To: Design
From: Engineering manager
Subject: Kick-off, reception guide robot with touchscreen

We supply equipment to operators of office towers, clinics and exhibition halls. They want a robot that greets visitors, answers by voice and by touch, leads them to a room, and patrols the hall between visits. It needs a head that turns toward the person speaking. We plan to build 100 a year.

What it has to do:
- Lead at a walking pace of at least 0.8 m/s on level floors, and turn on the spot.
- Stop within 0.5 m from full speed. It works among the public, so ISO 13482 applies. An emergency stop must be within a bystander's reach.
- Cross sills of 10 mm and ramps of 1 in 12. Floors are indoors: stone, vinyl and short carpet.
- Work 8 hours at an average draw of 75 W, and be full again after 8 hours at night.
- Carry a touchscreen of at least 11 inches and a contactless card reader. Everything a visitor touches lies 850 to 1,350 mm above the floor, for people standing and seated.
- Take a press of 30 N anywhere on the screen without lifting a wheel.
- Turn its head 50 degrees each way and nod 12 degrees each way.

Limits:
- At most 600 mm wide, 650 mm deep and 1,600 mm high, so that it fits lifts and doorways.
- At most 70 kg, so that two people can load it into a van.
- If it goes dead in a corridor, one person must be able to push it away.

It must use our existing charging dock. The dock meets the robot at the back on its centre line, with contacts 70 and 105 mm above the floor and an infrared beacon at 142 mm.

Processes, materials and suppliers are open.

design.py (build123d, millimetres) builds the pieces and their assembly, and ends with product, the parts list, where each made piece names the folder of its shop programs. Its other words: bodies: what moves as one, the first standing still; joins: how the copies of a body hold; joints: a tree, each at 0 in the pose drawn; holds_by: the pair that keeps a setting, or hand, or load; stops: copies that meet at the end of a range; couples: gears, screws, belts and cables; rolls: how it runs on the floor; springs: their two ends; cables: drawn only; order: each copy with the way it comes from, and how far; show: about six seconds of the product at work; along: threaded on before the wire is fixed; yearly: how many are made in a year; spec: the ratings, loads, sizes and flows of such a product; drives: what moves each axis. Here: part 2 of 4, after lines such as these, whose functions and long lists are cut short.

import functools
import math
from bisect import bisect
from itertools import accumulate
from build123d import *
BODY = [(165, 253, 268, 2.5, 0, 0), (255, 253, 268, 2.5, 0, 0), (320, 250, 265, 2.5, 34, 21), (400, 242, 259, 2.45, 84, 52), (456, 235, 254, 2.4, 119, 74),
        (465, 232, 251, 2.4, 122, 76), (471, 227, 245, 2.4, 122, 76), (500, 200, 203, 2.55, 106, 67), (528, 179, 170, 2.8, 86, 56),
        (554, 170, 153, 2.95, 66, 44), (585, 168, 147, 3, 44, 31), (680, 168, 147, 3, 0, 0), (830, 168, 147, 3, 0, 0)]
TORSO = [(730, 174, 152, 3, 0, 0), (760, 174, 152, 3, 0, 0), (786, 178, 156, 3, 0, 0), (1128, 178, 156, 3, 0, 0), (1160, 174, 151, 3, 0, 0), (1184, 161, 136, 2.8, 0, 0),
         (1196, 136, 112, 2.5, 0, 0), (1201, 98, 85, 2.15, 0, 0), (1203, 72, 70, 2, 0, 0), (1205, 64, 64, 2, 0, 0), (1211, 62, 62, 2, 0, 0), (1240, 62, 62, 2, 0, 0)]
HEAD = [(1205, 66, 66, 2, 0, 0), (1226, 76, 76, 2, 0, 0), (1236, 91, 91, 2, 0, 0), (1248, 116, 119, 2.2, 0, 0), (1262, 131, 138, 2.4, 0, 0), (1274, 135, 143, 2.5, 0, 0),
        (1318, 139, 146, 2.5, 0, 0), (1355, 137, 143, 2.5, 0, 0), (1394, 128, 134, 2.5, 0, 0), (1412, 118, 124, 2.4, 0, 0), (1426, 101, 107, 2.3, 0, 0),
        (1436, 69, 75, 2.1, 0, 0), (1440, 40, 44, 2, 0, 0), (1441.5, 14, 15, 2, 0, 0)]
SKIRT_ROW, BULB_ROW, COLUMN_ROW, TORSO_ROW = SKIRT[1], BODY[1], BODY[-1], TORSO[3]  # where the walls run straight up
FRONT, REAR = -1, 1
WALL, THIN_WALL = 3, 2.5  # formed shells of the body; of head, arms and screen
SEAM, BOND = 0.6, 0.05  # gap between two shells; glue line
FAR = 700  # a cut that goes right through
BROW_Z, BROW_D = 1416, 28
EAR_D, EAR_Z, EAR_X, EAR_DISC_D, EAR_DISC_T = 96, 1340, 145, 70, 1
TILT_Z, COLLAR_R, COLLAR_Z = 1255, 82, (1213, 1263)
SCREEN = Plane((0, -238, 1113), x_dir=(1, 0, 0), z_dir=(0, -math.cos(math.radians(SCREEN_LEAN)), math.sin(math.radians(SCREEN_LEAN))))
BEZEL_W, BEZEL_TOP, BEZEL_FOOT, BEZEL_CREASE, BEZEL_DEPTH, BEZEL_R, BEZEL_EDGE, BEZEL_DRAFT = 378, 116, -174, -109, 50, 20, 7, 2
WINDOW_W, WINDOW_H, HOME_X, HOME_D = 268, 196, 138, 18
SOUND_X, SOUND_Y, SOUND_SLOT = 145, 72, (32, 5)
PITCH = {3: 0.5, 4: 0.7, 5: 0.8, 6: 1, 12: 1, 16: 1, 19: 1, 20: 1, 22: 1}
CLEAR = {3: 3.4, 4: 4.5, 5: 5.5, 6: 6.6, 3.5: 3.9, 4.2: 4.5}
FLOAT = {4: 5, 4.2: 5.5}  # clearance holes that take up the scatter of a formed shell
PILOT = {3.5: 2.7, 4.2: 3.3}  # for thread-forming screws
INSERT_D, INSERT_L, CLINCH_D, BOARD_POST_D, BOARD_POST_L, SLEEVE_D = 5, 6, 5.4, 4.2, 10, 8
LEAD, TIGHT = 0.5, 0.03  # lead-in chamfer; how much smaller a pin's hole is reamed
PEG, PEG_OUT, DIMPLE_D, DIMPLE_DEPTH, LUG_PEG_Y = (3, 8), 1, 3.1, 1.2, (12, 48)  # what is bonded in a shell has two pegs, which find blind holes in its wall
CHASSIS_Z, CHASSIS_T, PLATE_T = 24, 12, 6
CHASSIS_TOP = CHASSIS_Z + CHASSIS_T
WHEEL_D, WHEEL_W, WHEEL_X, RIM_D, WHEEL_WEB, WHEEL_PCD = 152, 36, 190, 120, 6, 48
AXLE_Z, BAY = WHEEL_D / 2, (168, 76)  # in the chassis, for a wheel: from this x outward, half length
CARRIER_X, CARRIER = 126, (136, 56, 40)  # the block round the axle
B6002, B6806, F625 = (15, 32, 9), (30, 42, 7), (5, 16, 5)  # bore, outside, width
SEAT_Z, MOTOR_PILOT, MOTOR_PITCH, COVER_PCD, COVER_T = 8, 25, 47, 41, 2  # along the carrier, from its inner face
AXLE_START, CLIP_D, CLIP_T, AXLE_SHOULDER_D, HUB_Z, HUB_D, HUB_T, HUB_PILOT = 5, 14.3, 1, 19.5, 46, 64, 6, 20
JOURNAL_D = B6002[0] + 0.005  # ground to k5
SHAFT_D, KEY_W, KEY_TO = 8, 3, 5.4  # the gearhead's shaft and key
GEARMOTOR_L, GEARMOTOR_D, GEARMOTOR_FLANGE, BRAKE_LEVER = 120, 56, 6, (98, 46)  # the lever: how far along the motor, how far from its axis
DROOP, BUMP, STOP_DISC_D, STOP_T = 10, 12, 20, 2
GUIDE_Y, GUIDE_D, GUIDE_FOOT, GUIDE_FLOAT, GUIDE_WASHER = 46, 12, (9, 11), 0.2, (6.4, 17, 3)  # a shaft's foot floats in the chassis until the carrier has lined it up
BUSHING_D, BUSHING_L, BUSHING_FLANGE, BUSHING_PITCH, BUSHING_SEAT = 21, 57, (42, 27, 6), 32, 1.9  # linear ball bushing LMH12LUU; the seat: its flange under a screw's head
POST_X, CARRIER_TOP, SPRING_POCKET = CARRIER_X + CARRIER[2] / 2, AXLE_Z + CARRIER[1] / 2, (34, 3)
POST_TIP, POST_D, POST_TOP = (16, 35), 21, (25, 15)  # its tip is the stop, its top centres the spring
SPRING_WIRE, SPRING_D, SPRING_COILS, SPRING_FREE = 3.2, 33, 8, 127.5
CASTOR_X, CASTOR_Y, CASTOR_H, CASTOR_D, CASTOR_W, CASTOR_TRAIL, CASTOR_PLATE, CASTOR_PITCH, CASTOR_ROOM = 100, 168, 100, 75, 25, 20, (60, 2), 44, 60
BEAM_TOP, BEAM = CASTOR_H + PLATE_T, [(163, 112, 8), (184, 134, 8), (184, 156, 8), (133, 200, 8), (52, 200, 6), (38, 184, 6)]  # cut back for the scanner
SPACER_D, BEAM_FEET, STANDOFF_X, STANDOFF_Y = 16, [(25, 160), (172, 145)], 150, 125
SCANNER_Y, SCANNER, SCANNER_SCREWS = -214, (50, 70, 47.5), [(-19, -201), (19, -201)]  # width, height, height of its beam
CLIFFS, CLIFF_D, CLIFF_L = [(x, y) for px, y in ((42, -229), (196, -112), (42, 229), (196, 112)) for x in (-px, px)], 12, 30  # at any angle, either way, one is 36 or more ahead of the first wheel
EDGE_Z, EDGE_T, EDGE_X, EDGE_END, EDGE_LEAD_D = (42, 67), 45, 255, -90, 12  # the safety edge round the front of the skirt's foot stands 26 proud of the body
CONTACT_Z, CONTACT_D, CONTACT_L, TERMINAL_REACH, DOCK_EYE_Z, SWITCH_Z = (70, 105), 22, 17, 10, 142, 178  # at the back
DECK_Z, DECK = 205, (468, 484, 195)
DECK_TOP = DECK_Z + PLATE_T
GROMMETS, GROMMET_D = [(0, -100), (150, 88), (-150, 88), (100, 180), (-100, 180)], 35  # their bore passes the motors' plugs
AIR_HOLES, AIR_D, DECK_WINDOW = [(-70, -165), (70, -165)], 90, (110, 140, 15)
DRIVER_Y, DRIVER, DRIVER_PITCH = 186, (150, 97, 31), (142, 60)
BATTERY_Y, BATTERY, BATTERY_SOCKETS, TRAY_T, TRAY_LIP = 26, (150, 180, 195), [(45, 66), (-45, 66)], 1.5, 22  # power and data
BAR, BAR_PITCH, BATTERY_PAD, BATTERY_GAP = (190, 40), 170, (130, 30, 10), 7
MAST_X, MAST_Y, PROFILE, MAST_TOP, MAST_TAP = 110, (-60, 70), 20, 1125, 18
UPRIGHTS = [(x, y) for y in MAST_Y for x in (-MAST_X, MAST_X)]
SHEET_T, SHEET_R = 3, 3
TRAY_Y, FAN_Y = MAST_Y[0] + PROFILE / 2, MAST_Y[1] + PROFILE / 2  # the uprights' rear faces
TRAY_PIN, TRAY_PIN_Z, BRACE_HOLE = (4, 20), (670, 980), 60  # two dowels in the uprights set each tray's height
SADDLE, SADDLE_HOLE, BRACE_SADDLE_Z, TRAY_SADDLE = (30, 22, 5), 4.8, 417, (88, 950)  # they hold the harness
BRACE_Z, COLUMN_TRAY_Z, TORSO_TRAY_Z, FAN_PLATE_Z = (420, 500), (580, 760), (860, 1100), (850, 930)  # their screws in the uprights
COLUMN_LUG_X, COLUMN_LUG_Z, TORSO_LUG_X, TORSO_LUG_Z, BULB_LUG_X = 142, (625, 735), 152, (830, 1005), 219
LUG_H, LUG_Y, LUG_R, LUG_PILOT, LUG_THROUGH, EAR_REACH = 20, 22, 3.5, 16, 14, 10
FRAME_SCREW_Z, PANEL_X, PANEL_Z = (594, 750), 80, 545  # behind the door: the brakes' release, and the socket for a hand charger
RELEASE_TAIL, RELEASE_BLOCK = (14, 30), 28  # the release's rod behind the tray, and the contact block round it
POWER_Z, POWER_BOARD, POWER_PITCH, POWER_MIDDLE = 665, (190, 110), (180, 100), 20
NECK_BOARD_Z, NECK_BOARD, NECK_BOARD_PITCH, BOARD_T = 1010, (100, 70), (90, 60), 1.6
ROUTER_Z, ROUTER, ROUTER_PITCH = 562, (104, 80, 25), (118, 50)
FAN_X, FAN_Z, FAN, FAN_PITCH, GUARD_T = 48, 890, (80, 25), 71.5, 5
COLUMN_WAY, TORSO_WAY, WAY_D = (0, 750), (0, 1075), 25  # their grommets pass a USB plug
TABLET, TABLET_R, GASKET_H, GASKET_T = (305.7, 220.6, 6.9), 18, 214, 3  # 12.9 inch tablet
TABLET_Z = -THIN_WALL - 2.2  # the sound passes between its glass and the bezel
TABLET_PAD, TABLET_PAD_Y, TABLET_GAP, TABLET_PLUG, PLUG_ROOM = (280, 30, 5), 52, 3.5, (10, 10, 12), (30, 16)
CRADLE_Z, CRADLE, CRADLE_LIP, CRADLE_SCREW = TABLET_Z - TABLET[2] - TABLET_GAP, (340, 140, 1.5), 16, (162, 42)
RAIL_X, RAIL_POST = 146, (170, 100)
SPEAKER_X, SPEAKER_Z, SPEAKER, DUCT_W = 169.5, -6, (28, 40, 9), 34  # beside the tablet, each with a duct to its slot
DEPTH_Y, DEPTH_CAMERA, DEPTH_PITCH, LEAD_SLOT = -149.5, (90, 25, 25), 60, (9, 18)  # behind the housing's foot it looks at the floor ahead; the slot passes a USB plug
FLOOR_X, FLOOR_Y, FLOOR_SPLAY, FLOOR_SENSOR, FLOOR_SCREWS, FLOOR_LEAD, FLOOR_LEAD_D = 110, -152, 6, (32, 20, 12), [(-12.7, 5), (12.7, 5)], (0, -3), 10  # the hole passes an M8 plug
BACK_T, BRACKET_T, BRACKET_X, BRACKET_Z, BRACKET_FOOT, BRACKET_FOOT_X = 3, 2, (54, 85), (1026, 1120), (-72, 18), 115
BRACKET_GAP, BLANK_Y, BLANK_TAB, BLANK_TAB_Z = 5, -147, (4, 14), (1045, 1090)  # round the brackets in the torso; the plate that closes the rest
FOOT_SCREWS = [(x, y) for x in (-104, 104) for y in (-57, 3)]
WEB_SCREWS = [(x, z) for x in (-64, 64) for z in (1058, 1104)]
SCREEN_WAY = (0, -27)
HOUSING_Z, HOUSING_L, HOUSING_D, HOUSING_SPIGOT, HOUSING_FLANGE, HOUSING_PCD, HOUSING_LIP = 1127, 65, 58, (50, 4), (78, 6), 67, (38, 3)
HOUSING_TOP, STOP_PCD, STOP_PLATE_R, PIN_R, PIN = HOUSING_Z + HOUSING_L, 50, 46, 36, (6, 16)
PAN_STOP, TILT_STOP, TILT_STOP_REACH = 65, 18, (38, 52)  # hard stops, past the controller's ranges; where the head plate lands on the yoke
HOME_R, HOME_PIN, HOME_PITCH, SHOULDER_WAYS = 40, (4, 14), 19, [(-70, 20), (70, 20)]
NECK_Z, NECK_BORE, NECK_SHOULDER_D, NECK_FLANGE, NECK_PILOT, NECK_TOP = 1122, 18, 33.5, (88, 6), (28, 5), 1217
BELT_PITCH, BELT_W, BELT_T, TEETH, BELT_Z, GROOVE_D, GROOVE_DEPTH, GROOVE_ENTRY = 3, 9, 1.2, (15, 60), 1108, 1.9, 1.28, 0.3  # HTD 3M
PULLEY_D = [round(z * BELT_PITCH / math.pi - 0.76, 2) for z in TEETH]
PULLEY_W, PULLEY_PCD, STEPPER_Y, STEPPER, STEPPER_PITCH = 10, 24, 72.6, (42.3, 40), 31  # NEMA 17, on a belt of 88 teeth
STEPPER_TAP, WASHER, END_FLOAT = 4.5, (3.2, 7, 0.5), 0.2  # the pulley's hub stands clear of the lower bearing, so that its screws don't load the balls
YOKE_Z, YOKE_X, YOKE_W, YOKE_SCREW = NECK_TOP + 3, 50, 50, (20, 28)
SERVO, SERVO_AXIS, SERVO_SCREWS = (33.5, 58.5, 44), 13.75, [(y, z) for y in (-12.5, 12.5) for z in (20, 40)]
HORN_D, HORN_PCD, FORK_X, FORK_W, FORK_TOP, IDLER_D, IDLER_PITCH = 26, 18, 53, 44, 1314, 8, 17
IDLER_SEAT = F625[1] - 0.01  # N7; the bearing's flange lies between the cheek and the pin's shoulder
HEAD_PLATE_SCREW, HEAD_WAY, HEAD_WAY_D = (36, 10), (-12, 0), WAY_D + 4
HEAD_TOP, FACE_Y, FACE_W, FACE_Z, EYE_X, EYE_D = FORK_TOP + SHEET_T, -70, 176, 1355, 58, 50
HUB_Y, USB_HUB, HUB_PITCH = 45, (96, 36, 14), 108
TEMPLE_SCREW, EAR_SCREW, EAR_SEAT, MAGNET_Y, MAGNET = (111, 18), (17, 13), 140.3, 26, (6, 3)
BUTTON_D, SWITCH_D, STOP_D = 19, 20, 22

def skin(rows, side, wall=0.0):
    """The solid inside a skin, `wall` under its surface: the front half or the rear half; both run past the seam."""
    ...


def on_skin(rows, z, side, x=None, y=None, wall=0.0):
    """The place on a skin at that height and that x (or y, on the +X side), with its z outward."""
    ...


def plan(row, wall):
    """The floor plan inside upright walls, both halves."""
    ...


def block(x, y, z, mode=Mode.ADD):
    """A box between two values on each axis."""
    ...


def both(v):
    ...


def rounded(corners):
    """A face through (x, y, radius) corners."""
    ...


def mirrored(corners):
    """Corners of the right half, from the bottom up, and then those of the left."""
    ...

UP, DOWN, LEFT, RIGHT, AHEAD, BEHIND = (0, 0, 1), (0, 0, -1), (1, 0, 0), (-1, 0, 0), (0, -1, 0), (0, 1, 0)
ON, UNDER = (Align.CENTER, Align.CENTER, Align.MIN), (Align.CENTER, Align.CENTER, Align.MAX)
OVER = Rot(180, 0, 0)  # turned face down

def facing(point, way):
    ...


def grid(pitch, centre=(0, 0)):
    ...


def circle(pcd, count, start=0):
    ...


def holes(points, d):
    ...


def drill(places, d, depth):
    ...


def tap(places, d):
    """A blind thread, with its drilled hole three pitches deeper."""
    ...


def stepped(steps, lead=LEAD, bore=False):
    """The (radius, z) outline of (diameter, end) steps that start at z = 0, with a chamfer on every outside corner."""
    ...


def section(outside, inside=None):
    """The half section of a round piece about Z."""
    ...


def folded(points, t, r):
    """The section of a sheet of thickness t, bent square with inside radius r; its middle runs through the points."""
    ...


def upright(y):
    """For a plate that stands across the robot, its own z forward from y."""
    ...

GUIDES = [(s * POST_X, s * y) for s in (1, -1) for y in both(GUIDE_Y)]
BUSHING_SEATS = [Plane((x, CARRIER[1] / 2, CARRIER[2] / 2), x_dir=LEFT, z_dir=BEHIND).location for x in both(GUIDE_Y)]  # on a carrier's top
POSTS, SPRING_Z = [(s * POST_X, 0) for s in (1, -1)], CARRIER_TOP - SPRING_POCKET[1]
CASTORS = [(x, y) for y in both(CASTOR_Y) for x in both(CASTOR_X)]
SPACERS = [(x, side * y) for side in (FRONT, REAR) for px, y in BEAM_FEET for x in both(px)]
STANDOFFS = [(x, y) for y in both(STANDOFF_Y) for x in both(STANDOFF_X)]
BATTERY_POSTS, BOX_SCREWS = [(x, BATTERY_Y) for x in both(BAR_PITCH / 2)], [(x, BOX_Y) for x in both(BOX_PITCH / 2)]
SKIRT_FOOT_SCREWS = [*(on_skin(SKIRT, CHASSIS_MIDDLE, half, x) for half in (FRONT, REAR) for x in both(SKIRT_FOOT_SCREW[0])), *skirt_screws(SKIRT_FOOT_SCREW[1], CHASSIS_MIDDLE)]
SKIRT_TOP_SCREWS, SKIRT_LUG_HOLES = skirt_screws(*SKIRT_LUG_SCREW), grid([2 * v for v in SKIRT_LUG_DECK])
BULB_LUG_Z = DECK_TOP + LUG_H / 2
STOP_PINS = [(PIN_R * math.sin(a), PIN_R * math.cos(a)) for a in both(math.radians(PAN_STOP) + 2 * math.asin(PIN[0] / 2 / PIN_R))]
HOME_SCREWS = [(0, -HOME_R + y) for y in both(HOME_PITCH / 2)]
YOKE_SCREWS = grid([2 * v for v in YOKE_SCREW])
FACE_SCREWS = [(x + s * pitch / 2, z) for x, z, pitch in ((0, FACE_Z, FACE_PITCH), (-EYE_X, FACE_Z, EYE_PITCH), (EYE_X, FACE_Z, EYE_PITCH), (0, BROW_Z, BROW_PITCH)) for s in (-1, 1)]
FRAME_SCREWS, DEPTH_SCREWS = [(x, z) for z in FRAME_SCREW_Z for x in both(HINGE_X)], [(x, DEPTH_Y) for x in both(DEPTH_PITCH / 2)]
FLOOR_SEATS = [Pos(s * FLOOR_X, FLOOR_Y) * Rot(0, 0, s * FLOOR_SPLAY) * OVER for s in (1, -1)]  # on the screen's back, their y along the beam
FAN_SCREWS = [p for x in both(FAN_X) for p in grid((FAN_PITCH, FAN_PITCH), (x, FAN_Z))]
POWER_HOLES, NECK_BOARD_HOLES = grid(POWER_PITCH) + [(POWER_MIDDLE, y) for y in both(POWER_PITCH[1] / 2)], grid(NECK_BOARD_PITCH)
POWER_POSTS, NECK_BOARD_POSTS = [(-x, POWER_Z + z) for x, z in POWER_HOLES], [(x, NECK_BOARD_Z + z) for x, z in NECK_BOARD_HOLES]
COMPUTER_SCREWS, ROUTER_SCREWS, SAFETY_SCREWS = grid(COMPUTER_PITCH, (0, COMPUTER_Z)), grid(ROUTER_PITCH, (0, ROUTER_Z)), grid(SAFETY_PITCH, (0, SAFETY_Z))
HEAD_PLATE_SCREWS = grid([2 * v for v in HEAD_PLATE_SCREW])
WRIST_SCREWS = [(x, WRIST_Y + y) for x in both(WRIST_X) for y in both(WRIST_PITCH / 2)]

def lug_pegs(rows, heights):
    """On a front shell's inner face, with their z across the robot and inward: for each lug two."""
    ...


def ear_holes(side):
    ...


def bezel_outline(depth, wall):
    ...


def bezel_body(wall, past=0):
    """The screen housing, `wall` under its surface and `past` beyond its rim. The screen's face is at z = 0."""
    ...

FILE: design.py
def make_ear():
    with BuildPart() as p:
        with BuildSketch(Plane.XZ):
            with Locations((0, EAR_Z)):
                add(rounded([(120, 0, 0), (EAR_X - 1.5, 0, 0), (EAR_X - 1.5, EAR_DISC_D / 2 + 0.4, 0), (EAR_X, EAR_DISC_D / 2 + 0.4, 0),
                             (EAR_X, EAR_D / 2 - 7, 5), (EAR_X - 4, EAR_D / 2, 2), (120, EAR_D / 2, 0)]))
        revolve(axis=Axis((0, 0, EAR_Z), LEFT))
        split(bisect_by=Plane.XZ, keep=Keep.TOP)
        add(skin(HEAD, FRONT, -2 * BOND), mode=Mode.SUBTRACT)
        drill(ear_holes(FRONT)[2:], CLEAR[3.5], 15)
        drill([at * Pos(0, 0, 5) for at in ear_holes(FRONT)[2:]], 7.5, 5)
        drill([facing((EAR_X - 1.5, -MAGNET_Y, EAR_Z), LEFT)], MAGNET[0] + 0.2, MAGNET[1])
        add(p.part.mirror(Plane.XZ), clean=False)
    return p.part


def make_collar():  # a ball about the tilt axis, so that the gap to the head stays even
    with BuildPart() as p:
        with BuildSketch(Plane.XZ):
            with Locations((0, TILT_Z)):
                Circle(COLLAR_R)
                Circle(COLLAR_R - THIN_WALL, mode=Mode.SUBTRACT)
            with Locations((0, NECK_TOP)):
                Rectangle(COLLAR_R, YOKE_Z - NECK_TOP, align=Align.MIN)
            with Locations((0, TILT_Z)):
                Circle(COLLAR_R, mode=Mode.INTERSECT)
            with Locations((NECK_PILOT[0] / 2 + 0.2, COLLAR_Z[0])):
                Rectangle(COLLAR_R, COLLAR_Z[1] - COLLAR_Z[0], align=Align.MIN, mode=Mode.INTERSECT)
        revolve(axis=Axis.Z)
        drill([(x, y, YOKE_Z) for x, y in YOKE_SCREWS], CLEAR[4], 5)
    return p.part


def make_screen_rail():  # nests in the bezel's corner and is bonded there: it locates the tablet, and carries speaker, cradle and back
    face, inside = -THIN_WALL - BOND, bezel_body(THIN_WALL + BOND)
    with BuildPart() as p:
        with BuildSketch(Plane.XY.offset(face)):
            with Locations((RAIL_X, 0)):
                Rectangle(BEZEL_W, 2 * BEZEL_TOP, align=(Align.MIN, Align.CENTER))
            RectangleRounded(TABLET[0] + 0.6, TABLET[1] + 0.6, TABLET_R + 0.3, mode=Mode.SUBTRACT)
        extrude(amount=CRADLE_Z - face)
        add(inside, mode=Mode.INTERSECT)
        split(bisect_by=Plane.XZ, keep=Keep.BOTTOM)
        block(both(FAR), (-BEZEL_CREASE - 2, FAR), (face, TABLET_Z), Mode.SUBTRACT)  # turned round, this end lies under the chin
        with BuildSketch(Plane.XY.offset(SPEAKER_Z)):
            with Locations((SPEAKER_X, SOUND_Y)):
                RectangleRounded(SPEAKER[0] + 0.4, SPEAKER[1] + 0.4, 2)
        extrude(amount=CRADLE_Z - SPEAKER_Z, mode=Mode.SUBTRACT)
        duct = [SOUND_Y + y for y in both(DUCT_W / 2)]
        block([SPEAKER_X + x for x in both(SPEAKER[0] / 2 - 2)], duct, (face, SPEAKER_Z), Mode.SUBTRACT)
        block((0, SPEAKER_X), duct, (face, TABLET_Z), Mode.SUBTRACT)
        mirror(about=Plane.XZ)
        block((0, TABLET[0] / 2 + TABLET_PLUG[0] + 0.4), both(PLUG_ROOM[1] / 2), (face - 1.2, CRADLE_Z), Mode.SUBTRACT)  # keeps the plug in the tablet
        with BuildSketch(Plane.XY.offset(CRADLE_Z)):
            with Locations(*[(RAIL_POST[0], y) for y in both(RAIL_POST[1])]):
                Circle(6)
        extrude(amount=BACK_T - BEZEL_DEPTH - CRADLE_Z)
        drill([facing((RAIL_POST[0], y, BACK_T - BEZEL_DEPTH), DOWN) for y in both(RAIL_POST[1])], PILOT[4.2], 14)
        drill([facing((CRADLE_SCREW[0], y, CRADLE_Z), DOWN) for y in both(CRADLE_SCREW[1])], PILOT[3.5], 12)
    return p.part


# ---------------------------------------------------------------- laser-cut plates
def chassis_plate():  # its edge backs the skirt's foot
    outline = plan(SKIRT_ROW, WALL + 2 * BOND)
    with BuildPart() as p:
        with BuildSketch() as s:
            add(outline)
            for x, y in CASTORS:  # the castors' rooms are open to the edge
                add(Pos(x, y) * Rot(0, 0, math.degrees(math.atan2(y, x))) * SlotCenterPoint((CASTOR_ROOM, 0), (0, 0), 2 * CASTOR_ROOM, mode=Mode.PRIVATE), mode=Mode.SUBTRACT)
            with Locations(*[(x, 0) for x in both(BAY[0] + WHEEL_X / 2)]):
                RectangleRounded(WHEEL_X, 2 * BAY[1], 8, mode=Mode.SUBTRACT)
            fillet([v for v in s.vertices() if abs(v.X) > 1 and outline.face().outer_wire().distance_to(v) < 0.01], 4)
            holes(GUIDES, GUIDE_FOOT[0] + GUIDE_FLOAT)
            holes(SPACERS, 6)
            holes(BOX_SCREWS, 4)
            holes(CLIFFS, CLIFF_D)
            holes(SCANNER_SCREWS, CLEAR[3])
        extrude(amount=CHASSIS_T)
    return p.part


SKIRT_THREADS = [Pos(0, 0, -CHASSIS_Z) * at * Pos(0, 0, -WALL - 2 * BOND) for at in SKIRT_FOOT_SCREWS]


def make_chassis():
    with BuildPart() as p:
        add(chassis_plate())
        tap(SKIRT_THREADS, 4)
    return p.part


def make_castor_beam():
    with BuildPart() as p:
        with BuildSketch():
            add(rounded(mirrored(BEAM)))
            holes([q for castor in CASTORS[2:] for q in grid((CASTOR_PITCH, CASTOR_PITCH), castor)], 6)
            holes(SPACERS[4:] + STANDOFFS[2:], CLEAR[6])
        extrude(amount=PLATE_T)
    return p.part


def make_deck():
    with BuildPart() as p:
        with BuildSketch():
            RectangleRounded(*DECK)
            holes(POSTS + GUIDES + STANDOFFS + BATTERY_POSTS, CLEAR[6])
            holes(UPRIGHTS, CLEAR[5])
            holes(GROMMETS, GROMMET_D)
            holes(SKIRT_LUG_HOLES, CLEAR[4.2])
            with Locations((0, BATTERY_Y)):
                RectangleRounded(*DECK_WINDOW, mode=Mode.SUBTRACT)
            holes(AIR_HOLES, AIR_D)
            holes([(x, LUG_Y) for x in both(BULB_LUG_X)], 5)
            holes(grid(DRIVER_PITCH, (0, DRIVER_Y)), 4)
        extrude(amount=PLATE_T)
    return p.part


def mast_plate(heights, low, top, lug_x=0, lug_z=(), pin_z=None):
    """A plate across two uprights, with ears for the shells' lugs, and a hole and a slot for its dowels."""
    with BuildSketch() as s:
        with Locations((0, (low + top) / 2)):
            RectangleRounded(2 * MAST_X + PROFILE, top - low, 5)
        for z in lug_z:
            with Locations((0, z)):
                RectangleRounded(2 * (lug_x + EAR_REACH), LUG_H, 5)
            holes([(x, z) for x in both(lug_x)], FLOAT[4.2])
        if pin_z:
            holes([(MAST_X, pin_z)], TRAY_PIN[0] + 0.1)
            with Locations((-MAST_X, pin_z)):
                SlotCenterToCenter(2, TRAY_PIN[0] + 0.1, mode=Mode.SUBTRACT)
        holes([(x, z) for x in both(MAST_X) for z in heights], CLEAR[5])
    return s.sketch


def make_column_tray():
    with BuildPart() as p:
        with BuildSketch():
            add(mast_plate(COLUMN_TRAY_Z, ROUTER_Z - ROUTER[1] / 2 - 2, COLUMN_TRAY_Z[1] + 14, COLUMN_LUG_X, COLUMN_LUG_Z, TRAY_PIN_Z[0]))
            holes(FRAME_SCREWS, CLEAR[4.2])
            holes([(-PANEL_X, PANEL_Z)], BUTTON_D + 0.4)
            holes([(PANEL_X, PANEL_Z)], SWITCH_D + 0.4)
            holes(POWER_POSTS, BOARD_POST_D)
            holes(ROUTER_SCREWS + SAFETY_SCREWS, CLINCH_D)
            holes([COLUMN_WAY], WAY_D)
        extrude(amount=SHEET_T)
    return p.part


def make_torso_tray():
    with BuildPart() as p:
        with BuildSketch():
            add(mast_plate(TORSO_TRAY_Z, TORSO_LUG_Z[0] - 22, BRACKET_Z[1], TORSO_LUG_X, TORSO_LUG_Z, TRAY_PIN_Z[1]))
            holes(WEB_SCREWS, CLEAR[4])
            holes(NECK_BOARD_POSTS, BOARD_POST_D)
            holes(COMPUTER_SCREWS, CLINCH_D)
            holes([(x, TRAY_SADDLE[1]) for x in both(TRAY_SADDLE[0])], SADDLE_HOLE)
            holes([TORSO_WAY], WAY_D)
        extrude(amount=SHEET_T)
    return p.part


def fan_grille():
    """Slots of 8 across a fan's mouth, which keep fingers out."""
    with BuildSketch() as s:
        for y in range(-30, 31, 12):
            with Locations((0, y)):
                SlotOverall(round(2 * math.sqrt((FAN[0] / 2 - 2) ** 2 - y ** 2)), 8)
    return s.sketch


def make_fan_plate():
    with BuildPart() as p:
        with BuildSketch():
            add(mast_plate(FAN_PLATE_Z, FAN_PLATE_Z[0] - 12, FAN_PLATE_Z[1] + 12))
            with Locations(*[(x, FAN_Z) for x in both(FAN_X)]):
                add(fan_grille(), mode=Mode.SUBTRACT)
            holes(FAN_SCREWS, CLINCH_D)
        extrude(amount=SHEET_T)
    return p.part


def battery_bar_outline():
    with BuildSketch() as s:
        RectangleRounded(*BAR, 8)
        holes([(x, 0) for x in both(BAR_PITCH / 2)], CLEAR[6])
    return s.sketch


def make_battery_bar():  # holds the battery down
    with BuildPart() as p:
        extrude(battery_bar_outline(), SHEET_T)
    return p.part


def make_mast_brace():
    pitch = (MAST_Y[1] - MAST_Y[0], BRACE_Z[1] - BRACE_Z[0])
    with BuildPart() as p:
        with BuildSketch():
            RectangleRounded(pitch[0] + PROFILE, pitch[1] + 30, 5)
            holes(grid(pitch), CLEAR[5])
            holes([(0, 0)], BRACE_HOLE)
            holes([(0, BRACE_SADDLE_Z - sum(BRACE_Z) / 2)], SADDLE_HOLE)
        extrude(amount=SHEET_T)
    return p.part


def make_shoulder_plate():
    with BuildPart() as p:
        with BuildSketch():
            with Locations((0, MAST_Y[0] - 12)):
                RectangleRounded(2 * MAST_X + 24, STEPPER_Y + 28 - MAST_Y[0] + 12, 10, align=(Align.CENTER, Align.MIN))
            holes(UPRIGHTS, CLEAR[5])
            holes([(0, 0)], HOUSING_SPIGOT[0] + 0.3)
            holes(circle(HOUSING_PCD, 4, 45), 4)
            holes(SHOULDER_WAYS, GROMMET_D)
            with Locations((0, STEPPER_Y)):  # slots to tension the belt
                SlotCenterToCenter(4, 22.5, rotation=90, mode=Mode.SUBTRACT)
                with GridLocations(STEPPER_PITCH, STEPPER_PITCH, 2, 2):
                    SlotCenterToCenter(4, 4.3, rotation=90, mode=Mode.SUBTRACT)
        extrude(amount=PLATE_T)
    return p.part


def make_bearing_cover():
    with BuildPart() as p:
        with BuildSketch():
            Circle(COVER_PCD / 2 + 5.5)
            holes([(0, 0)], B6002[1] - 4.5)
            holes(circle(COVER_PCD, 4, 45), CLEAR[3])
        extrude(amount=COVER_T)
    return p.part


def make_stop_plate():  # holds the neck's bearings down, and carries the stop pins and the home switch
    with BuildPart() as p:
        with BuildSketch():
            Circle(STOP_PLATE_R)
            with Locations((0, -HOME_R)):
                RectangleRounded(14, HOME_PITCH + 11, 4)
            holes([(0, 0)], HOUSING_LIP[0])
            holes(circle(STOP_PCD, 3, 90), CLEAR[3])
            holes(HOME_SCREWS, 3)
            holes(STOP_PINS, PIN[0] - TIGHT)
        extrude(amount=PLATE_T)
    return p.part


def make_screen_back():
    with BuildPart() as p:
        with BuildSketch():
            add(bezel_outline(BEZEL_DEPTH - BACK_T, THIN_WALL + 0.5))
            holes(grid([2 * v for v in RAIL_POST]), CLEAR[4.2])
            holes(FOOT_SCREWS + WRIST_SCREWS, CLINCH_D)
            holes([SCREEN_WAY], WAY_D)
            holes(DEPTH_SCREWS, CLEAR[3])
            for points, d in ((FLOOR_SCREWS, 3), ([FLOOR_LEAD], FLOOR_LEAD_D)):
                holes([(at * Pos(*point)).position for at in FLOOR_SEATS for point in points], d)
            with Locations((0, DEPTH_Y)):
                RectangleRounded(*LEAD_SLOT[::-1], 2, mode=Mode.SUBTRACT)
        extrude(amount=BACK_T)
    return p.part


def make_blanking_plate():  # closes the torso between the screen's brackets, and is held in their slots
    inside = BRACKET_X[1] - BRACKET_T - 0.4
    with BuildPart() as p:
        with BuildSketch():
            with Locations((0, sum(BRACKET_Z) / 2)):
                RectangleRounded(2 * inside, BRACKET_Z[1] - BRACKET_Z[0] + 4, 3)
            with Locations(*[(0, z) for z in BLANK_TAB_Z]):
                RectangleRounded(2 * (inside + BLANK_TAB[0]), BLANK_TAB[1], 1.5)
            holes([TORSO_WAY], WAY_D)
        extrude(amount=SHEET_T)
    return p.part


def make_ear_disc():  # steel, held by two magnets over the ear's screws
    with BuildPart() as p:
        Cylinder(EAR_DISC_D / 2, EAR_DISC_T, align=ON)
    return p.part


# ---------------------------------------------------------------- routed lugs, cut foam and rubber
def lug_insert(rows, z):
    return Pos(0, 0, -z) * on_skin(rows, z, REAR, y=LUG_Y, wall=WALL - 1)


def peg_holes(rows, z):
    """In a lug's bonded face, for two dowels."""
    return [Pos(0, 0, -z) * at * OVER * Pos(0, 0, PEG_OUT) for at in lug_pegs(rows, [z])[:2]]


def shell_lug(rows, row, x, z):
    """Bonded in a front shell. Its block is screwed to a tray at x; its tongue laps the seam and takes the rear shell's screw."""
    with BuildPart() as p:
        block((x - 12, FAR), (TRAY_Y - 22, TRAY_Y), both(LUG_H / 2))
        block((x + EAR_REACH + 1.5, FAR), (TRAY_Y, LUG_Y + 14), both(LUG_H / 2))
        extrude(plan(row, WALL + BOND), LUG_H, both=True, mode=Mode.INTERSECT)
        drill([(x + EAR_REACH + 1.5 - LUG_R, TRAY_Y, LUG_H / 2)], 2 * LUG_R, LUG_H)  # the cutter's relief
        drill([facing((x, TRAY_Y, 0), BEHIND)], PILOT[4.2], LUG_PILOT)
        drill([lug_insert(rows, z)], INSERT_D, LUG_THROUGH)
        drill(peg_holes(rows, z), PEG[0] - TIGHT, PEG[1])
    return p.part


def make_column_lug():
    return shell_lug(BODY, COLUMN_ROW, COLUMN_LUG_X, COLUMN_LUG_Z[1])


def make_torso_lug():
    return shell_lug(TORSO, TORSO_ROW, TORSO_LUG_X, TORSO_LUG_Z[1])


def make_bulb_lug():  # stands on the deck
    with BuildPart() as p:
        block((BULB_LUG_X - 9, FAR), (LUG_Y - 14, LUG_Y + 14), both(LUG_H / 2))
        block((BULB_LUG_X + 19, FAR), (-55, LUG_Y), both(LUG_H / 2))
        fillet(p.edges().filter_by(Axis.Z).sort_by_distance((BULB_LUG_X + 19, LUG_Y - 14, 0))[0], LUG_R)
        extrude(plan(BULB_ROW, WALL + BOND), LUG_H, both=True, mode=Mode.INTERSECT)
        drill([(BULB_LUG_X, LUG_Y, LUG_H / 2)], SLEEVE_D + 0.1, LUG_H)
        drill([lug_insert(BODY, BULB_LUG_Z)], INSERT_D, LUG_THROUGH)
        drill(peg_holes(BODY, BULB_LUG_Z), PEG[0] - TIGHT, PEG[1])
    return p.part


def make_screen_gasket():  # seals the glass to the bezel, and walls the ducts from the speakers to their slots
    with BuildPart() as p:
        with BuildSketch():
            RectangleRounded(TABLET[0], GASKET_H, TABLET_R)
            RectangleRounded(WINDOW_W + 2, WINDOW_H + 2, 5, mode=Mode.SUBTRACT)
            holes([(HOME_X, 0)], HOME_D + 2)
            with Locations(*[(x, SOUND_Y) for x in both(SOUND_X - SOUND_SLOT[1] / 2 - 1 + DUCT_W / 2)]):
                RectangleRounded(DUCT_W, DUCT_W, 3, mode=Mode.SUBTRACT)
        extrude(amount=GASKET_T)
    return p.part


def foam_pad(size):
    with BuildPart() as p:
        with BuildSketch():
            RectangleRounded(*size[:2], 3)
        extrude(amount=size[2])
    return p.part


def make_battery_pad():
    return foam_pad(BATTERY_PAD)


def make_tablet_pad():
    return foam_pad(TABLET_PAD)


def make_bump_stop():
    with BuildPart() as p:
        Cylinder(STOP_DISC_D / 2, STOP_T, align=ON)
    return p.part


# ---------------------------------------------------------------- bent sheet
def make_battery_tray():
    y, t = BATTERY[1] / 2 + 2 + TRAY_T / 2, TRAY_T
    with BuildPart() as p:
        extrude(Plane.YZ * folded([(-y, TRAY_LIP), (-y, t / 2), (y, t / 2), (y, TRAY_LIP)], t, t), BATTERY[0] / 2, both=True)
        extrude(battery_bar_outline(), t)
    return p.part


def make_screen_cradle():  # its lips carry a hand's push on the screen to the rails
    length, width, t = CRADLE
    y = (width - t) / 2
    with BuildPart() as p:
        extrude(Plane.YZ * folded([(-y, CRADLE_LIP), (-y, t / 2), (y, t / 2), (y, CRADLE_LIP)], t, t), length / 2, both=True)
        with BuildSketch():
            with GridLocations(140, 0, 2, 1):
                RectangleRounded(110, 70, 10)
            with GridLocations(length - 10, 0, 2, 1):  # for the tablet's plug
                RectangleRounded(*PLUG_ROOM, 3)
        extrude(amount=t, mode=Mode.SUBTRACT)
        drill([(x, y, t) for x, y in grid([2 * v for v in CRADLE_SCREW])], CLEAR[3.5], t)
    return p.part


def make_left_screen_bracket():
    t, x, y, back = BRACKET_T, BRACKET_X[1] - BRACKET_T / 2, TRAY_Y - BRACKET_T / 2, -BEZEL_DEPTH - BRACKET_T / 2
    stub = [SCREEN.from_local_coords((0, v, back - 14)) for v in BRACKET_FOOT]
    with BuildPart() as p:
        extrude(Pos(0, 0, BRACKET_Z[0]) * folded([(BRACKET_X[0], y), (x, y), (x, y - 14)], t, t), BRACKET_Z[1] - BRACKET_Z[0], dir=UP)
        with BuildSketch(Plane.YZ.offset(x)):
            Polygon((y - 14, BRACKET_Z[0]), (y - 14, BRACKET_Z[1]), *[(q.Y, q.Z) for q in reversed(stub)], align=None)
        extrude(amount=t / 2, both=True)
        foot = folded([(x, back - 14), (x, back), (BRACKET_FOOT_X, back)], t, t)
        extrude(SCREEN.location * upright(BRACKET_FOOT[0]) * foot, BRACKET_FOOT[1] - BRACKET_FOOT[0], dir=SCREEN.y_dir)
        drill([SCREEN.location * Pos(x, y, -BEZEL_DEPTH) for x, y in FOOT_SCREWS[2:]], CLEAR[4], t)
        drill([facing((x, TRAY_Y, z), BEHIND) for x, z in WEB_SCREWS[2:]], CLINCH_D, t)
        for z in BLANK_TAB_Z:
            block((x - t, x + t), (BLANK_Y + 0.3, BLANK_Y - SHEET_T - 0.3), [z + v for v in both(BLANK_TAB[1] / 2 + 0.3)], Mode.SUBTRACT)
    return p.part


def make_right_screen_bracket():
    with BuildPart() as p:
        add(make_left_screen_bracket().mirror(Plane.YZ))
    return p.part


def make_yoke():
    x, z, t, waist = YOKE_X - SHEET_T / 2, YOKE_Z + SHEET_T / 2, SHEET_T, TILT_Z - 15
    inner, outer = [Vector(y, FORK_TOP - TILT_Z).rotate(Axis.Z, -TILT_STOP) for y in TILT_STOP_REACH]  # the tips of the cheeks are the tilt stops
    cheek = rounded(mirrored([(YOKE_W / 2, waist, 0), (outer.X, TILT_Z + outer.Y, 3), (inner.X, TILT_Z + inner.Y, 0)]))
    with BuildPart() as p:
        with BuildSketch(Plane.XY.offset(YOKE_Z)):
            RectangleRounded(2 * YOKE_SCREW[0] + 18, 2 * YOKE_SCREW[1] + 18, 8)
        extrude(amount=t)
        extrude(upright(-YOKE_W / 2) * folded([(-x, waist), (-x, z), (x, z), (x, waist)], t, SHEET_R), YOKE_W, dir=BEHIND)
        for side in both(x):
            extrude(Plane.YZ.offset(side) * cheek, t / 2, both=True)
        drill([(0, 0, YOKE_Z + t)], NECK_PILOT[0] + 0.3, t)
        drill([(x, y, YOKE_Z + t) for x, y in YOKE_SCREWS], CLEAR[4], t)
        drill([facing((YOKE_X, 0, TILT_Z), LEFT)], HORN_D + 2, t)
        drill([facing((YOKE_X, y, TILT_Z + z), LEFT) for y, z in SERVO_SCREWS], CLEAR[3], t)
        drill([facing((-YOKE_X, 0, TILT_Z), RIGHT)], IDLER_SEAT, t)
    return p.part


def make_head_fork():
    x, z, t = FORK_X + SHEET_T / 2, FORK_TOP - SHEET_T / 2, SHEET_T
    with BuildPart() as p:
        extrude(Plane.XZ * folded([(-x, TILT_Z - 16), (-x, z), (x, z), (x, TILT_Z - 16)], t, SHEET_R), FORK_W / 2, both=True)
        fillet(p.edges().filter_by(Axis.X).group_by(Axis.Z)[0], 14)
        drill([facing((FORK_X + t, y, TILT_Z + z), LEFT) for y, z in circle(HORN_PCD, 4, 45)], CLEAR[3], t)
        drill([facing((-FORK_X - t, 0, TILT_Z), RIGHT)], IDLER_D + 0.1, t)
        drill([facing((-FORK_X - t, y, TILT_Z), RIGHT) for y in both(IDLER_PITCH / 2)], 3, t)
        drill([(x, y, FORK_TOP) for x, y in HEAD_PLATE_SCREWS], CLINCH_D, t)
        drill([(*HEAD_WAY, FORK_TOP)], HEAD_WAY_D, t)
    return p.part

def make_head_plate():
    t, half = SHEET_T, FACE_W / 2
    y, z = FACE_Y + t / 2, FORK_TOP + t / 2
    with BuildPart() as p:
        extrude(Plane.YZ * folded([(y + 12, z), (y, z), (y, z + 12)], t, SHEET_R), half, both=True)
        extrude(Pos(0, 0, FORK_TOP) * rounded(mirrored([(half, y + 12, 0), (TEMPLE_SCREW[0] + 9, -30, 8), (TEMPLE_SCREW[0] + 9, 30, 8), (60, 70, 8)])), t, dir=UP)
        face = rounded(mirrored([(half, z + 12, 0), (half, FACE_Z + 28, 12), (17, FACE_Z + 28, 6), (17, BROW_Z + 12, 8)]))
        extrude(upright(FACE_Y) * face, t, dir=BEHIND)
        drill([(x, y, HEAD_TOP) for x, y in HEAD_PLATE_SCREWS], CLEAR[4], t)
        drill([(x, y, HEAD_TOP) for x, y in grid([2 * v for v in TEMPLE_SCREW])], CLEAR[3.5], t)
        drill([(x, HUB_Y, HEAD_TOP) for x in both(HUB_PITCH / 2)], 3, t)
        drill([(*HEAD_WAY, HEAD_TOP)], WAY_D, t)
        drill([facing((x, FACE_Y, z), AHEAD) for x, z in FACE_SCREWS], CLEAR[3], t)
        with BuildSketch(upright(FACE_Y)):  # for the plugs of cameras and lamps
            with Locations((0, BROW_Z), (0, FACE_Z), (-EYE_X, FACE_Z), (EYE_X, FACE_Z)):
                RectangleRounded(*LEAD_SLOT, 2)
        extrude(amount=-t, mode=Mode.SUBTRACT)
    return p.part


# ---------------------------------------------------------------- sawn, turned and milled pieces
def profile():
    """20 x 20 aluminium profile with four slots of 6."""
    with BuildSketch() as s:
        RectangleRounded(PROFILE, PROFILE, 1.5)
        Circle((5 - PITCH[5]) / 2, mode=Mode.SUBTRACT)
        with PolarLocations(0, 4):
            Polygon(*[(x, s * y) for s in (-1, 1) for x, y in [(3.9, 2.8), (6.6, 5.5), (8.2, 5.5), (8.2, 3.1), (11, 3.1)][::-s]], align=None, mode=Mode.SUBTRACT)
    return s.sketch


TRAY_PIN_HOLES = [facing((0, PROFILE / 2, z - DECK_TOP), BEHIND) for z in TRAY_PIN_Z]


def make_upright():
    with BuildPart() as p:
        extrude(profile(), MAST_TOP - DECK_TOP, dir=UP)
        drill([OVER, Pos(0, 0, MAST_TOP - DECK_TOP)], 5, MAST_TAP)
        drill(TRAY_PIN_HOLES, TRAY_PIN[0] - TIGHT, PROFILE)
    return p.part


POST_L, STANDOFF_L, BATTERY_POST_L = DECK_Z - SPRING_Z - STOP_T - BUMP, DECK_Z - BEAM_TOP, BATTERY[2] + BATTERY_GAP
POST_OUTLINE = stepped([POST_TIP, (POST_D, POST_L - POST_TOP[1]), (POST_TOP[0], POST_L)])
GUIDE_L = DECK_Z - CHASSIS_TOP + GUIDE_FOOT[1]
GUIDE_OUTLINE = stepped([GUIDE_FOOT, (GUIDE_D, GUIDE_L)], 0.3)
STANDOFF_OUTLINE = stepped([(SPACER_D, STANDOFF_L)])
BATTERY_POST_OUTLINE = stepped([(SPACER_D, BATTERY_POST_L)])
SPACER_OUTLINE = stepped([(SPACER_D, CASTOR_H - CHASSIS_TOP)])
WHEEL_SPACER = (stepped([(B6002[1] - 0.2, CARRIER[2] - SEAT_Z - 2 * B6002[2])], 0.3), B6002[1] - 4)  # outside and bore
SLEEVE_L = WHEEL_SPACER[0][-1][1]
BEARING_SLEEVE = (stepped([(AXLE_SHOULDER_D, 3), (WHEEL_SPACER[1] - 0.6, SLEEVE_L - 3), (AXLE_SHOULDER_D, SLEEVE_L)], 0.3), B6002[0] + 0.1)
NECK_SPACER = (stepped([(B6806[1] - 0.2, HOUSING_L - HOUSING_LIP[1] - 2 * B6806[2])], 0.3), HOUSING_LIP[0] + 0.4)
AXLE_OUTLINE = stepped([(d, z - AXLE_START) for d, z in ((JOURNAL_D, CARRIER[2]), (AXLE_SHOULDER_D, HUB_Z), (HUB_D, HUB_Z + HUB_T), (HUB_PILOT - 0.05, HUB_Z + HUB_T + 5))])
CLIP_GROOVE = (SEAT_Z - AXLE_START - CLIP_T - 0.1, SEAT_Z - AXLE_START)
HOUSING_OUTLINE = stepped([(HOUSING_SPIGOT[0], HOUSING_SPIGOT[1]), (HOUSING_FLANGE[0], HOUSING_SPIGOT[1] + HOUSING_FLANGE[1]), (HOUSING_D, HOUSING_L)])
HOUSING_BORE = stepped([HOUSING_LIP, (B6806[1], HOUSING_L)], 0.3, bore=True)
NECK_L = NECK_TOP + NECK_PILOT[1] - NECK_Z
NECK_OUTLINE = stepped([(B6806[0], HOUSING_TOP - NECK_Z), (NECK_SHOULDER_D, NECK_TOP - NECK_FLANGE[1] - NECK_Z), (NECK_FLANGE[0], NECK_TOP - NECK_Z), (NECK_PILOT[0], NECK_L)], 0.3)
PULLEY_L = HOUSING_Z + HOUSING_LIP[1] - END_FLOAT - BELT_Z
PULLEY_OUTLINE = stepped([(PULLEY_D[1], PULLEY_W), (NECK_SHOULDER_D, PULLEY_L)], 0)
PULLEY_BORE = stepped([(NECK_BORE, NECK_Z - BELT_Z), (B6806[0] + 0.04, PULLEY_L)], 0.3, bore=True)
GROOVE_PCD = PULLEY_D[1] - 2 * GROOVE_DEPTH + GROOVE_D
IDLER_OUTLINE = stepped([(F625[0], 6), (IDLER_D, 6 + FORK_X + SHEET_T - YOKE_X - 1), (IDLER_PITCH + 8, 8 + FORK_X + SHEET_T - YOKE_X - 1)], 0.3)
CONTACT_OUTLINE = stepped([(6, CONTACT_L), (CONTACT_D, CONTACT_L + 3)], 0.6)


def through(d, outline, lead=0.3):
    return stepped([(d, outline[-1][1])], lead, bore=True)


def make_post():
    with BuildPart() as p:
        revolve(section(POST_OUTLINE), Axis.Z)
        tap([Pos(0, 0, POST_L)], 6)
    return p.part


def make_guide_shaft():  # from hardened and ground bar, 12 h6
    with BuildPart() as p:
        revolve(section(GUIDE_OUTLINE), Axis.Z)
        tap([OVER, Pos(0, 0, GUIDE_L)], 6)
    return p.part


def make_standoff():
    with BuildPart() as p:
        revolve(section(STANDOFF_OUTLINE), Axis.Z)
        tap([OVER, Pos(0, 0, STANDOFF_L)], 6)
    return p.part


def make_battery_post():
    with BuildPart() as p:
        revolve(section(BATTERY_POST_OUTLINE), Axis.Z)
        tap([OVER, Pos(0, 0, BATTERY_POST_L)], 6)
    return p.part


def make_beam_spacer():
    with BuildPart() as p:
        revolve(section(SPACER_OUTLINE), Axis.Z)
        Hole(CLEAR[6] / 2)
    return p.part


def make_wheel_spacer():  # between the outer rings
    with BuildPart() as p:
        revolve(section(WHEEL_SPACER[0]), Axis.Z)
        Hole(WHEEL_SPACER[1] / 2)
    return p.part


def make_bearing_sleeve():  # between the inner rings, it takes the press on the axle past the balls; its collar keeps it centred till then
    with BuildPart() as p:
        revolve(section(BEARING_SLEEVE[0], through(BEARING_SLEEVE[1], BEARING_SLEEVE[0])), Axis.Z)
    return p.part


def make_neck_spacer():  # between the outer rings
    with BuildPart() as p:
        revolve(section(NECK_SPACER[0]), Axis.Z)
        Hole(NECK_SPACER[1] / 2)
    return p.part


def make_axle():
    with BuildPart() as p:
        revolve(section(AXLE_OUTLINE), Axis.Z)
        revolve(section([(B6002[0], z) for z in CLIP_GROOVE], [(CLIP_D / 2, z) for z in CLIP_GROOVE]), Axis.Z, mode=Mode.SUBTRACT)  # for a DIN 471 ring
        Hole(SHAFT_D / 2)
        block((0, KEY_TO), both(KEY_W / 2), both(FAR), Mode.SUBTRACT)
        drill([(x, y, HUB_Z + HUB_T - AXLE_START) for x, y in circle(WHEEL_PCD, 4, 45)], 5, HUB_T)
    return p.part


def make_carrier():
    """About its axle, with y up; the same for both sides."""
    length, height, depth = CARRIER
    with BuildPart() as p:
        with BuildSketch():
            RectangleRounded(length, height, 2)
        extrude(amount=depth)
        revolve(section([(MOTOR_PILOT / 2 + LEAD, 0), (MOTOR_PILOT / 2, LEAD), (MOTOR_PILOT / 2, SEAT_Z), (B6002[1] / 2, SEAT_Z), (B6002[1] / 2, depth - LEAD), (B6002[1] / 2 + LEAD, depth)]), Axis.Z, mode=Mode.SUBTRACT)
        drill(BUSHING_SEATS, BUSHING_D, height)
        with Locations(*BUSHING_SEATS):
            Cone(BUSHING_D / 2, BUSHING_D / 2 + LEAD, LEAD, align=UNDER, mode=Mode.SUBTRACT)
        tap([at * Pos(x, 0) for at in BUSHING_SEATS for x in both(BUSHING_PITCH / 2)], 4)
        drill([facing((0, height / 2, depth / 2), BEHIND)], *SPRING_POCKET)
        tap([(x, y, depth) for x, y in circle(COVER_PCD, 4, 45)], 3)
        tap([facing((x, y, 0), DOWN) for x, y in grid((MOTOR_PITCH, MOTOR_PITCH))], 4)
    return p.part


def make_spring():
    with BuildPart() as p:
        Cylinder(SPRING_D / 2, DECK_Z - SPRING_Z, align=ON)
        Hole(SPRING_D / 2 - SPRING_WIRE)
    return p.part


def make_neck_housing():
    with BuildPart() as p:
        revolve(section(HOUSING_OUTLINE, HOUSING_BORE), Axis.Z)
        drill([(x, y, HOUSING_SPIGOT[1] + HOUSING_FLANGE[1]) for x, y in circle(HOUSING_PCD, 4, 45)], CLEAR[4], HOUSING_FLANGE[1])
        tap([(x, y, HOUSING_L) for x, y in circle(STOP_PCD, 3, 90)], 3)
    return p.part


def make_neck_shaft():
    with BuildPart() as p:
        revolve(section(NECK_OUTLINE, through(NECK_BORE, NECK_OUTLINE)), Axis.Z)
        drill([(x, y, NECK_TOP - NECK_Z) for x, y in YOKE_SCREWS], 4, NECK_FLANGE[1])
        for y, pin in ((PIN_R, PIN), (-HOME_R, HOME_PIN)):
            drill([(0, y, NECK_TOP - NECK_Z)], pin[0] - TIGHT, NECK_FLANGE[1])
        tap([facing((x, y, 0), DOWN) for x, y in circle(PULLEY_PCD, 4, 45)], 3)
    return p.part


def pulley_teeth():
    """Round HTD grooves with rounded entries."""
    with BuildSketch() as s:
        Circle(PULLEY_D[1] / 2)
        holes(circle(GROOVE_PCD, TEETH[1]), GROOVE_D)
        fillet([v for v in s.vertices() if math.hypot(v.X, v.Y) > PULLEY_D[1] / 2 - 1e-4], GROOVE_ENTRY)
    return s.sketch


def make_pan_pulley():
    with BuildPart() as p:
        extrude(pulley_teeth(), PULLEY_W, dir=UP)
        Cylinder(NECK_SHOULDER_D / 2, PULLEY_L, align=ON)
        revolve(section(PULLEY_BORE), Axis.Z, mode=Mode.SUBTRACT)
        drill([(x, y, NECK_Z - BELT_Z) for x, y in circle(PULLEY_PCD, 4, 45)], CLEAR[3], NECK_Z - BELT_Z)
    return p.part


def make_idler_pin():
    with BuildPart() as p:
        revolve(section(IDLER_OUTLINE), Axis.Z)
        drill([(x, 0, IDLER_OUTLINE[-1][1]) for x in both(IDLER_PITCH / 2)], CLEAR[3], 2)
    return p.part


def make_contact():
    with BuildPart() as p:
        revolve(section(CONTACT_OUTLINE), Axis.Z)
    return p.part


def circuit_board(size, screws):
    with BuildPart() as p:
        with BuildSketch():
            RectangleRounded(*size, 3)
            holes(screws, 3.2)
        extrude(amount=BOARD_T)
    return p.part


def make_power_board():
    return circuit_board(POWER_BOARD, POWER_HOLES)


def make_neck_board():
    return circuit_board(NECK_BOARD, NECK_BOARD_HOLES)


# ---------------------------------------------------------------- bought parts, by their outsides
# The fans' rotors, the scanner's mirror and the switches' buttons are drawn as one with their cases
HEADS = {"ISO4762": {3: (5.5, 3, 2.5), 4: (7, 4, 3), 5: (8.5, 5, 4), 6: (10, 6, 5)}, "ISO7380": {3: (5.7, 1.65, 2), 4: (7.6, 2.2, 2.5), 5: (9.5, 2.75, 3), 6: (10.5, 3.3, 4)},
         "TAPPING": {3.5: (6.6, 2.9, 2.5), 4.2: (8, 3.5, 3)}}  # across, high, key


@functools.cache
def make_screw(kind, d, length):
    across, high, key = HEADS[kind][d]
    head = {"ISO4762": [(across / 2, 0.9 * high), (0.45 * across, high)], "ISO7380": [(across / 2, 0.15 * high), (0.42 * across, 0.6 * high), (0.22 * across, high)],
            "TAPPING": [(across / 2, 0.55 * high), (0.33 * across, high)]}[kind]
    tip = [(0.1 * d, -length), (d / 2, 0.8 * d - length)] if kind == "TAPPING" else [(0.39 * d, -length), (d / 2, 0.12 * d - length)]
    with BuildPart() as p:
        revolve(section([*tip, (d / 2, 0), (across / 2, 0), *head]), Axis.Z)
        with BuildSketch(Plane.XY.offset(high)):
            RegularPolygon(key / 2, 6, major_radius=False)
        extrude(amount=-0.55 * high, mode=Mode.SUBTRACT)
    return p.part


@functools.cache
def make_round(*steps, bore=0, start=0, lead=0):
    """A round bought part of (diameter, end) steps along z, from `start`."""
    with BuildPart() as p:
        revolve(section([(r, z + start) for r, z in stepped([(d, end - start) for d, end in steps], lead)]), Axis.Z)
        if bore:
            Hole(bore / 2)
    return p.part


@functools.cache
def make_ring(size, outer, flange=0):
    """One ring of a ball bearing; the outer one takes in the room for the balls."""
    bore, outside, width = size
    inner_d = bore + 0.32 * (outside - bore)
    with BuildPart() as p:
        if outer:
            revolve(section(stepped([(outside, width)], 0.3), [(inner_d / 2 + 0.1, z) for z in (0, width)]), Axis.Z)
            drill([OVER, Pos(0, 0, width)], outside - 0.32 * (outside - bore), 0.3)  # the seals lie back
        else:
            revolve(section([(inner_d / 2, z) for z in (0, width)], stepped([(bore, width)], 0.3, bore=True)), Axis.Z)
        if flange:
            revolve(section([(flange / 2, z) for z in (width - 1, width)], [(outside / 2 - 1, z) for z in (width - 1, width)]), Axis.Z)
    return p.part


def make_nut(d, across, high):
    with BuildPart() as p:
        with BuildSketch():
            RegularPolygon(across / 2, 6, major_radius=False)
            Circle(d / 2, mode=Mode.SUBTRACT)
        extrude(amount=high)
    return p.part


def make_lock_nut():  # M6, with its nylon ring
    with BuildPart() as p:
        add(make_nut(6, 10, 5.2))
        add(make_round((9.4, 7), bore=6, start=5.2))
    return p.part


def make_bushing():  # its balls are drawn as one with it
    length, width, t = BUSHING_FLANGE
    screws = [(x, 0, t) for x in both(BUSHING_PITCH / 2)]
    with BuildPart() as p:
        with BuildSketch():
            Circle(length / 2)
            Rectangle(length, width, mode=Mode.INTERSECT)
        extrude(amount=t)
        add(make_round((BUSHING_D - 0.01, t), start=t - BUSHING_L, lead=LEAD))
        Hole(GUIDE_D / 2 + 0.02)
        drill(screws, CLEAR[4], t)
        drill(screws, 7.5, t - BUSHING_SEAT)
    return p.part


def make_safety_edge():  # a hollow rubber profile with a contact strip, bonded on, its ends mitred to the body's width; drawn solid
    with BuildPart() as p:
        with BuildSketch(Plane.XY.offset(EDGE_Z[0])) as s:
            add(plan(SKIRT_ROW, -EDGE_T))
            with Locations((0, EDGE_END)):
                Rectangle(2 * EDGE_X, FAR, align=(Align.CENTER, Align.MAX), mode=Mode.INTERSECT)
            fillet([v for v in s.vertices() if v.Y < EDGE_END - 1 and abs(v.X) > 1], 60)
        extrude(amount=EDGE_Z[1] - EDGE_Z[0], dir=UP)
        fillet([e for e in p.edges().filter_by(Plane.XY) if e.center().Y < EDGE_END - 1], 8)
        extrude(plan(SKIRT_ROW, -BOND), FAR, dir=UP, mode=Mode.SUBTRACT)
    return p.part


def make_saddle():
    width, high, t = SADDLE
    with BuildPart() as p:
        with BuildSketch(Plane.XZ):
            with Locations((0, high / 2)):
                RectangleRounded(width, high, 4)
                RectangleRounded(width - 5, high - 5, 2, mode=Mode.SUBTRACT)
            with Locations((0, high)):
                Rectangle(1, 6, mode=Mode.SUBTRACT)  # the leads are pressed in here
        extrude(amount=t / 2, both=True)
        revolve(section([(1, -SHEET_T - 4), (SADDLE_HOLE / 2 + 0.4, -SHEET_T), (SADDLE_HOLE / 2 - 0.05, -SHEET_T), (SADDLE_HOLE / 2 - 0.05, 0)]), Axis.Z)
    return p.part


def make_release_handle():  # only its key frees it; pulled and turned a quarter it stays out; drawn as one with its housing
    with BuildPart() as p:
        add(make_round((RELEASE_TAIL[0], -16), (BUTTON_D, 0), (24, 4), (8, 28), (16, 46), start=-RELEASE_TAIL[1]))
        with Locations((0, 0, 38)):
            Cylinder(6, 44, rotation=(0, 90, 0))
        block(both(3.5), both(0.8), (34, 46), Mode.SUBTRACT)  # keyway
    return p.part


def make_release_contacts():  # the handle's rod holds both contacts shut only while it is right home
    with BuildPart() as p:
        Cylinder(13, 10, align=UNDER)
        block(both(RELEASE_BLOCK / 2), both(RELEASE_BLOCK / 2), (SHEET_T - RELEASE_TAIL[1], -10))
        drill([(0, 0, 0)], BUTTON_D, 14)
        Hole(RELEASE_TAIL[0] / 2 + 0.2)
    return p.part


def make_charge_socket():
    with BuildPart() as p:
        add(make_round((SWITCH_D, 0), (25, 3), start=-22))
        drill([(x, y, 3) for x, y in circle(8, 3, 90)], 2.5, 12)
    return p.part


def make_slot_nut():
    with BuildPart() as p:
        with BuildSketch(Plane.YZ.offset(-5)):
            add(rounded(mirrored([(3.2, -5, 0), (5, -3.2, 0), (5, -1.8, 0), (2.9, -1.8, 0), (2.9, -0.6, 0)])))
        extrude(amount=16)
        with Locations((8, 0, -4.6)):
            Sphere(1.5)  # a sprung ball keeps it where it is put
        Hole(2.5)
    return p.part


def make_circlip():
    with BuildPart() as p:
        with BuildSketch():
            with Locations((0.4, 0)):
                Circle(9)
            with Locations((-8.8, 0)):
                RectangleRounded(3.6, 8, 1.5)
            holes([(0, 0)], CLIP_D)
            holes([(-9, 2.2), (-9, -2.2)], 1.7)
            Rectangle(24, 1.2, align=(Align.MAX, Align.CENTER), mode=Mode.SUBTRACT)
        extrude(amount=CLIP_T)
    return p.part


def make_ring_terminal():
    with BuildPart() as p:
        with BuildSketch():
            Circle(6)
            Rectangle(TERMINAL_REACH, 4.6, align=(Align.MIN, Align.CENTER))
            holes([(0, 0)], 6.4)
        extrude(amount=0.8)
        with Locations((TERMINAL_REACH, 0, 0.8)):
            Cylinder(2.3, 8, align=UNDER)  # crimp barrel
        drill([facing((TERMINAL_REACH, 0, -7.2), DOWN)], 3, 6)
    return p.part


def make_grommet(d, t, wall):
    with BuildPart() as p:
        revolve(section([(d / 2 - 0.5, -2), (d / 2 + 0.8, 0), (d / 2, 0), (d / 2, t), (d / 2 + 2, t), (d / 2 + 2, t + 2)]), Axis.Z)  # its lip is pushed through the hole
        Hole(d / 2 - wall)
    return p.part


def make_gearmotor():  # flange, gearhead, motor, and the cap over brake and encoder
    with BuildPart() as p:
        revolve(section(stepped([(50, 24), (GEARMOTOR_D, 72), (52, GEARMOTOR_L)], 1)).moved(Pos(0, 0, -GEARMOTOR_L)), Axis.Z)
        with BuildSketch():
            RectangleRounded(57, 57, 5)
            holes(grid((MOTOR_PITCH, MOTOR_PITCH)), CLEAR[4])
        extrude(amount=-GEARMOTOR_FLANGE)
        Cylinder(MOTOR_PILOT / 2 - 0.02, 2, align=ON)
        block(both(9), (0, GEARMOTOR_D / 2 + 10), (-74, -58))  # keyed socket
        block(both(5), (0, BRAKE_LEVER[1]), [z - BRAKE_LEVER[0] for z in both(6)])  # the brake's hand release and its cable's anchor, drawn as one
        drill([(0, 0, 2)], SHAFT_D + 0.05, 31)
        drill([(0, 0, -9.95)], 20.1, 6.1)
    return p.part


def make_gearmotor_shaft():
    with BuildPart() as p:
        with Locations((0, 0, 1)):
            Cylinder(SHAFT_D / 2 - 0.01, 58)
        with Locations((0, 0, -10)):
            Cylinder(10, 6, align=UNDER)  # the planet carrier
        block((0, KEY_TO - 0.2), both(KEY_W / 2 - 0.01), (SEAT_Z, 28))
    return p.part


def make_rim():
    web = HUB_Z + HUB_T - (WHEEL_X - CARRIER_X)
    with BuildPart() as p:
        Cylinder(RIM_D / 2, WHEEL_W - 2)
        drill([Pos(0, 0, web + WHEEL_WEB) * OVER, Pos(0, 0, web)], RIM_D - 8, WHEEL_W)
        with BuildSketch():
            Circle(HUB_PILOT / 2)
            with PolarLocations(WHEEL_PCD / 2, 4, 45):
                Circle(CLEAR[5] / 2)
            with PolarLocations(44, 8):
                Circle(8)
        extrude(amount=WHEEL_W, both=True, mode=Mode.SUBTRACT)
    return p.part


def make_tyre(d, width, bore, edge):
    with BuildPart() as p:
        Cylinder(d / 2, width)
        fillet(p.edges().filter_by(GeomType.CIRCLE), edge)
        Hole(bore / 2)
    return p.part


def make_castor_plate():
    with BuildPart() as p:
        with BuildSketch(Plane.XY.offset(CASTOR_H)):
            RectangleRounded(CASTOR_PLATE[0], CASTOR_PLATE[0], 6)
            holes(grid((CASTOR_PITCH, CASTOR_PITCH)), CLEAR[6])
        extrude(amount=-CASTOR_PLATE[1])
        with Locations((0, 0, CASTOR_H)):
            Cylinder(21, 10, align=UNDER)  # ball race
        drill([(0, 0, CASTOR_H - 1)], 10.1, 10)
    return p.part
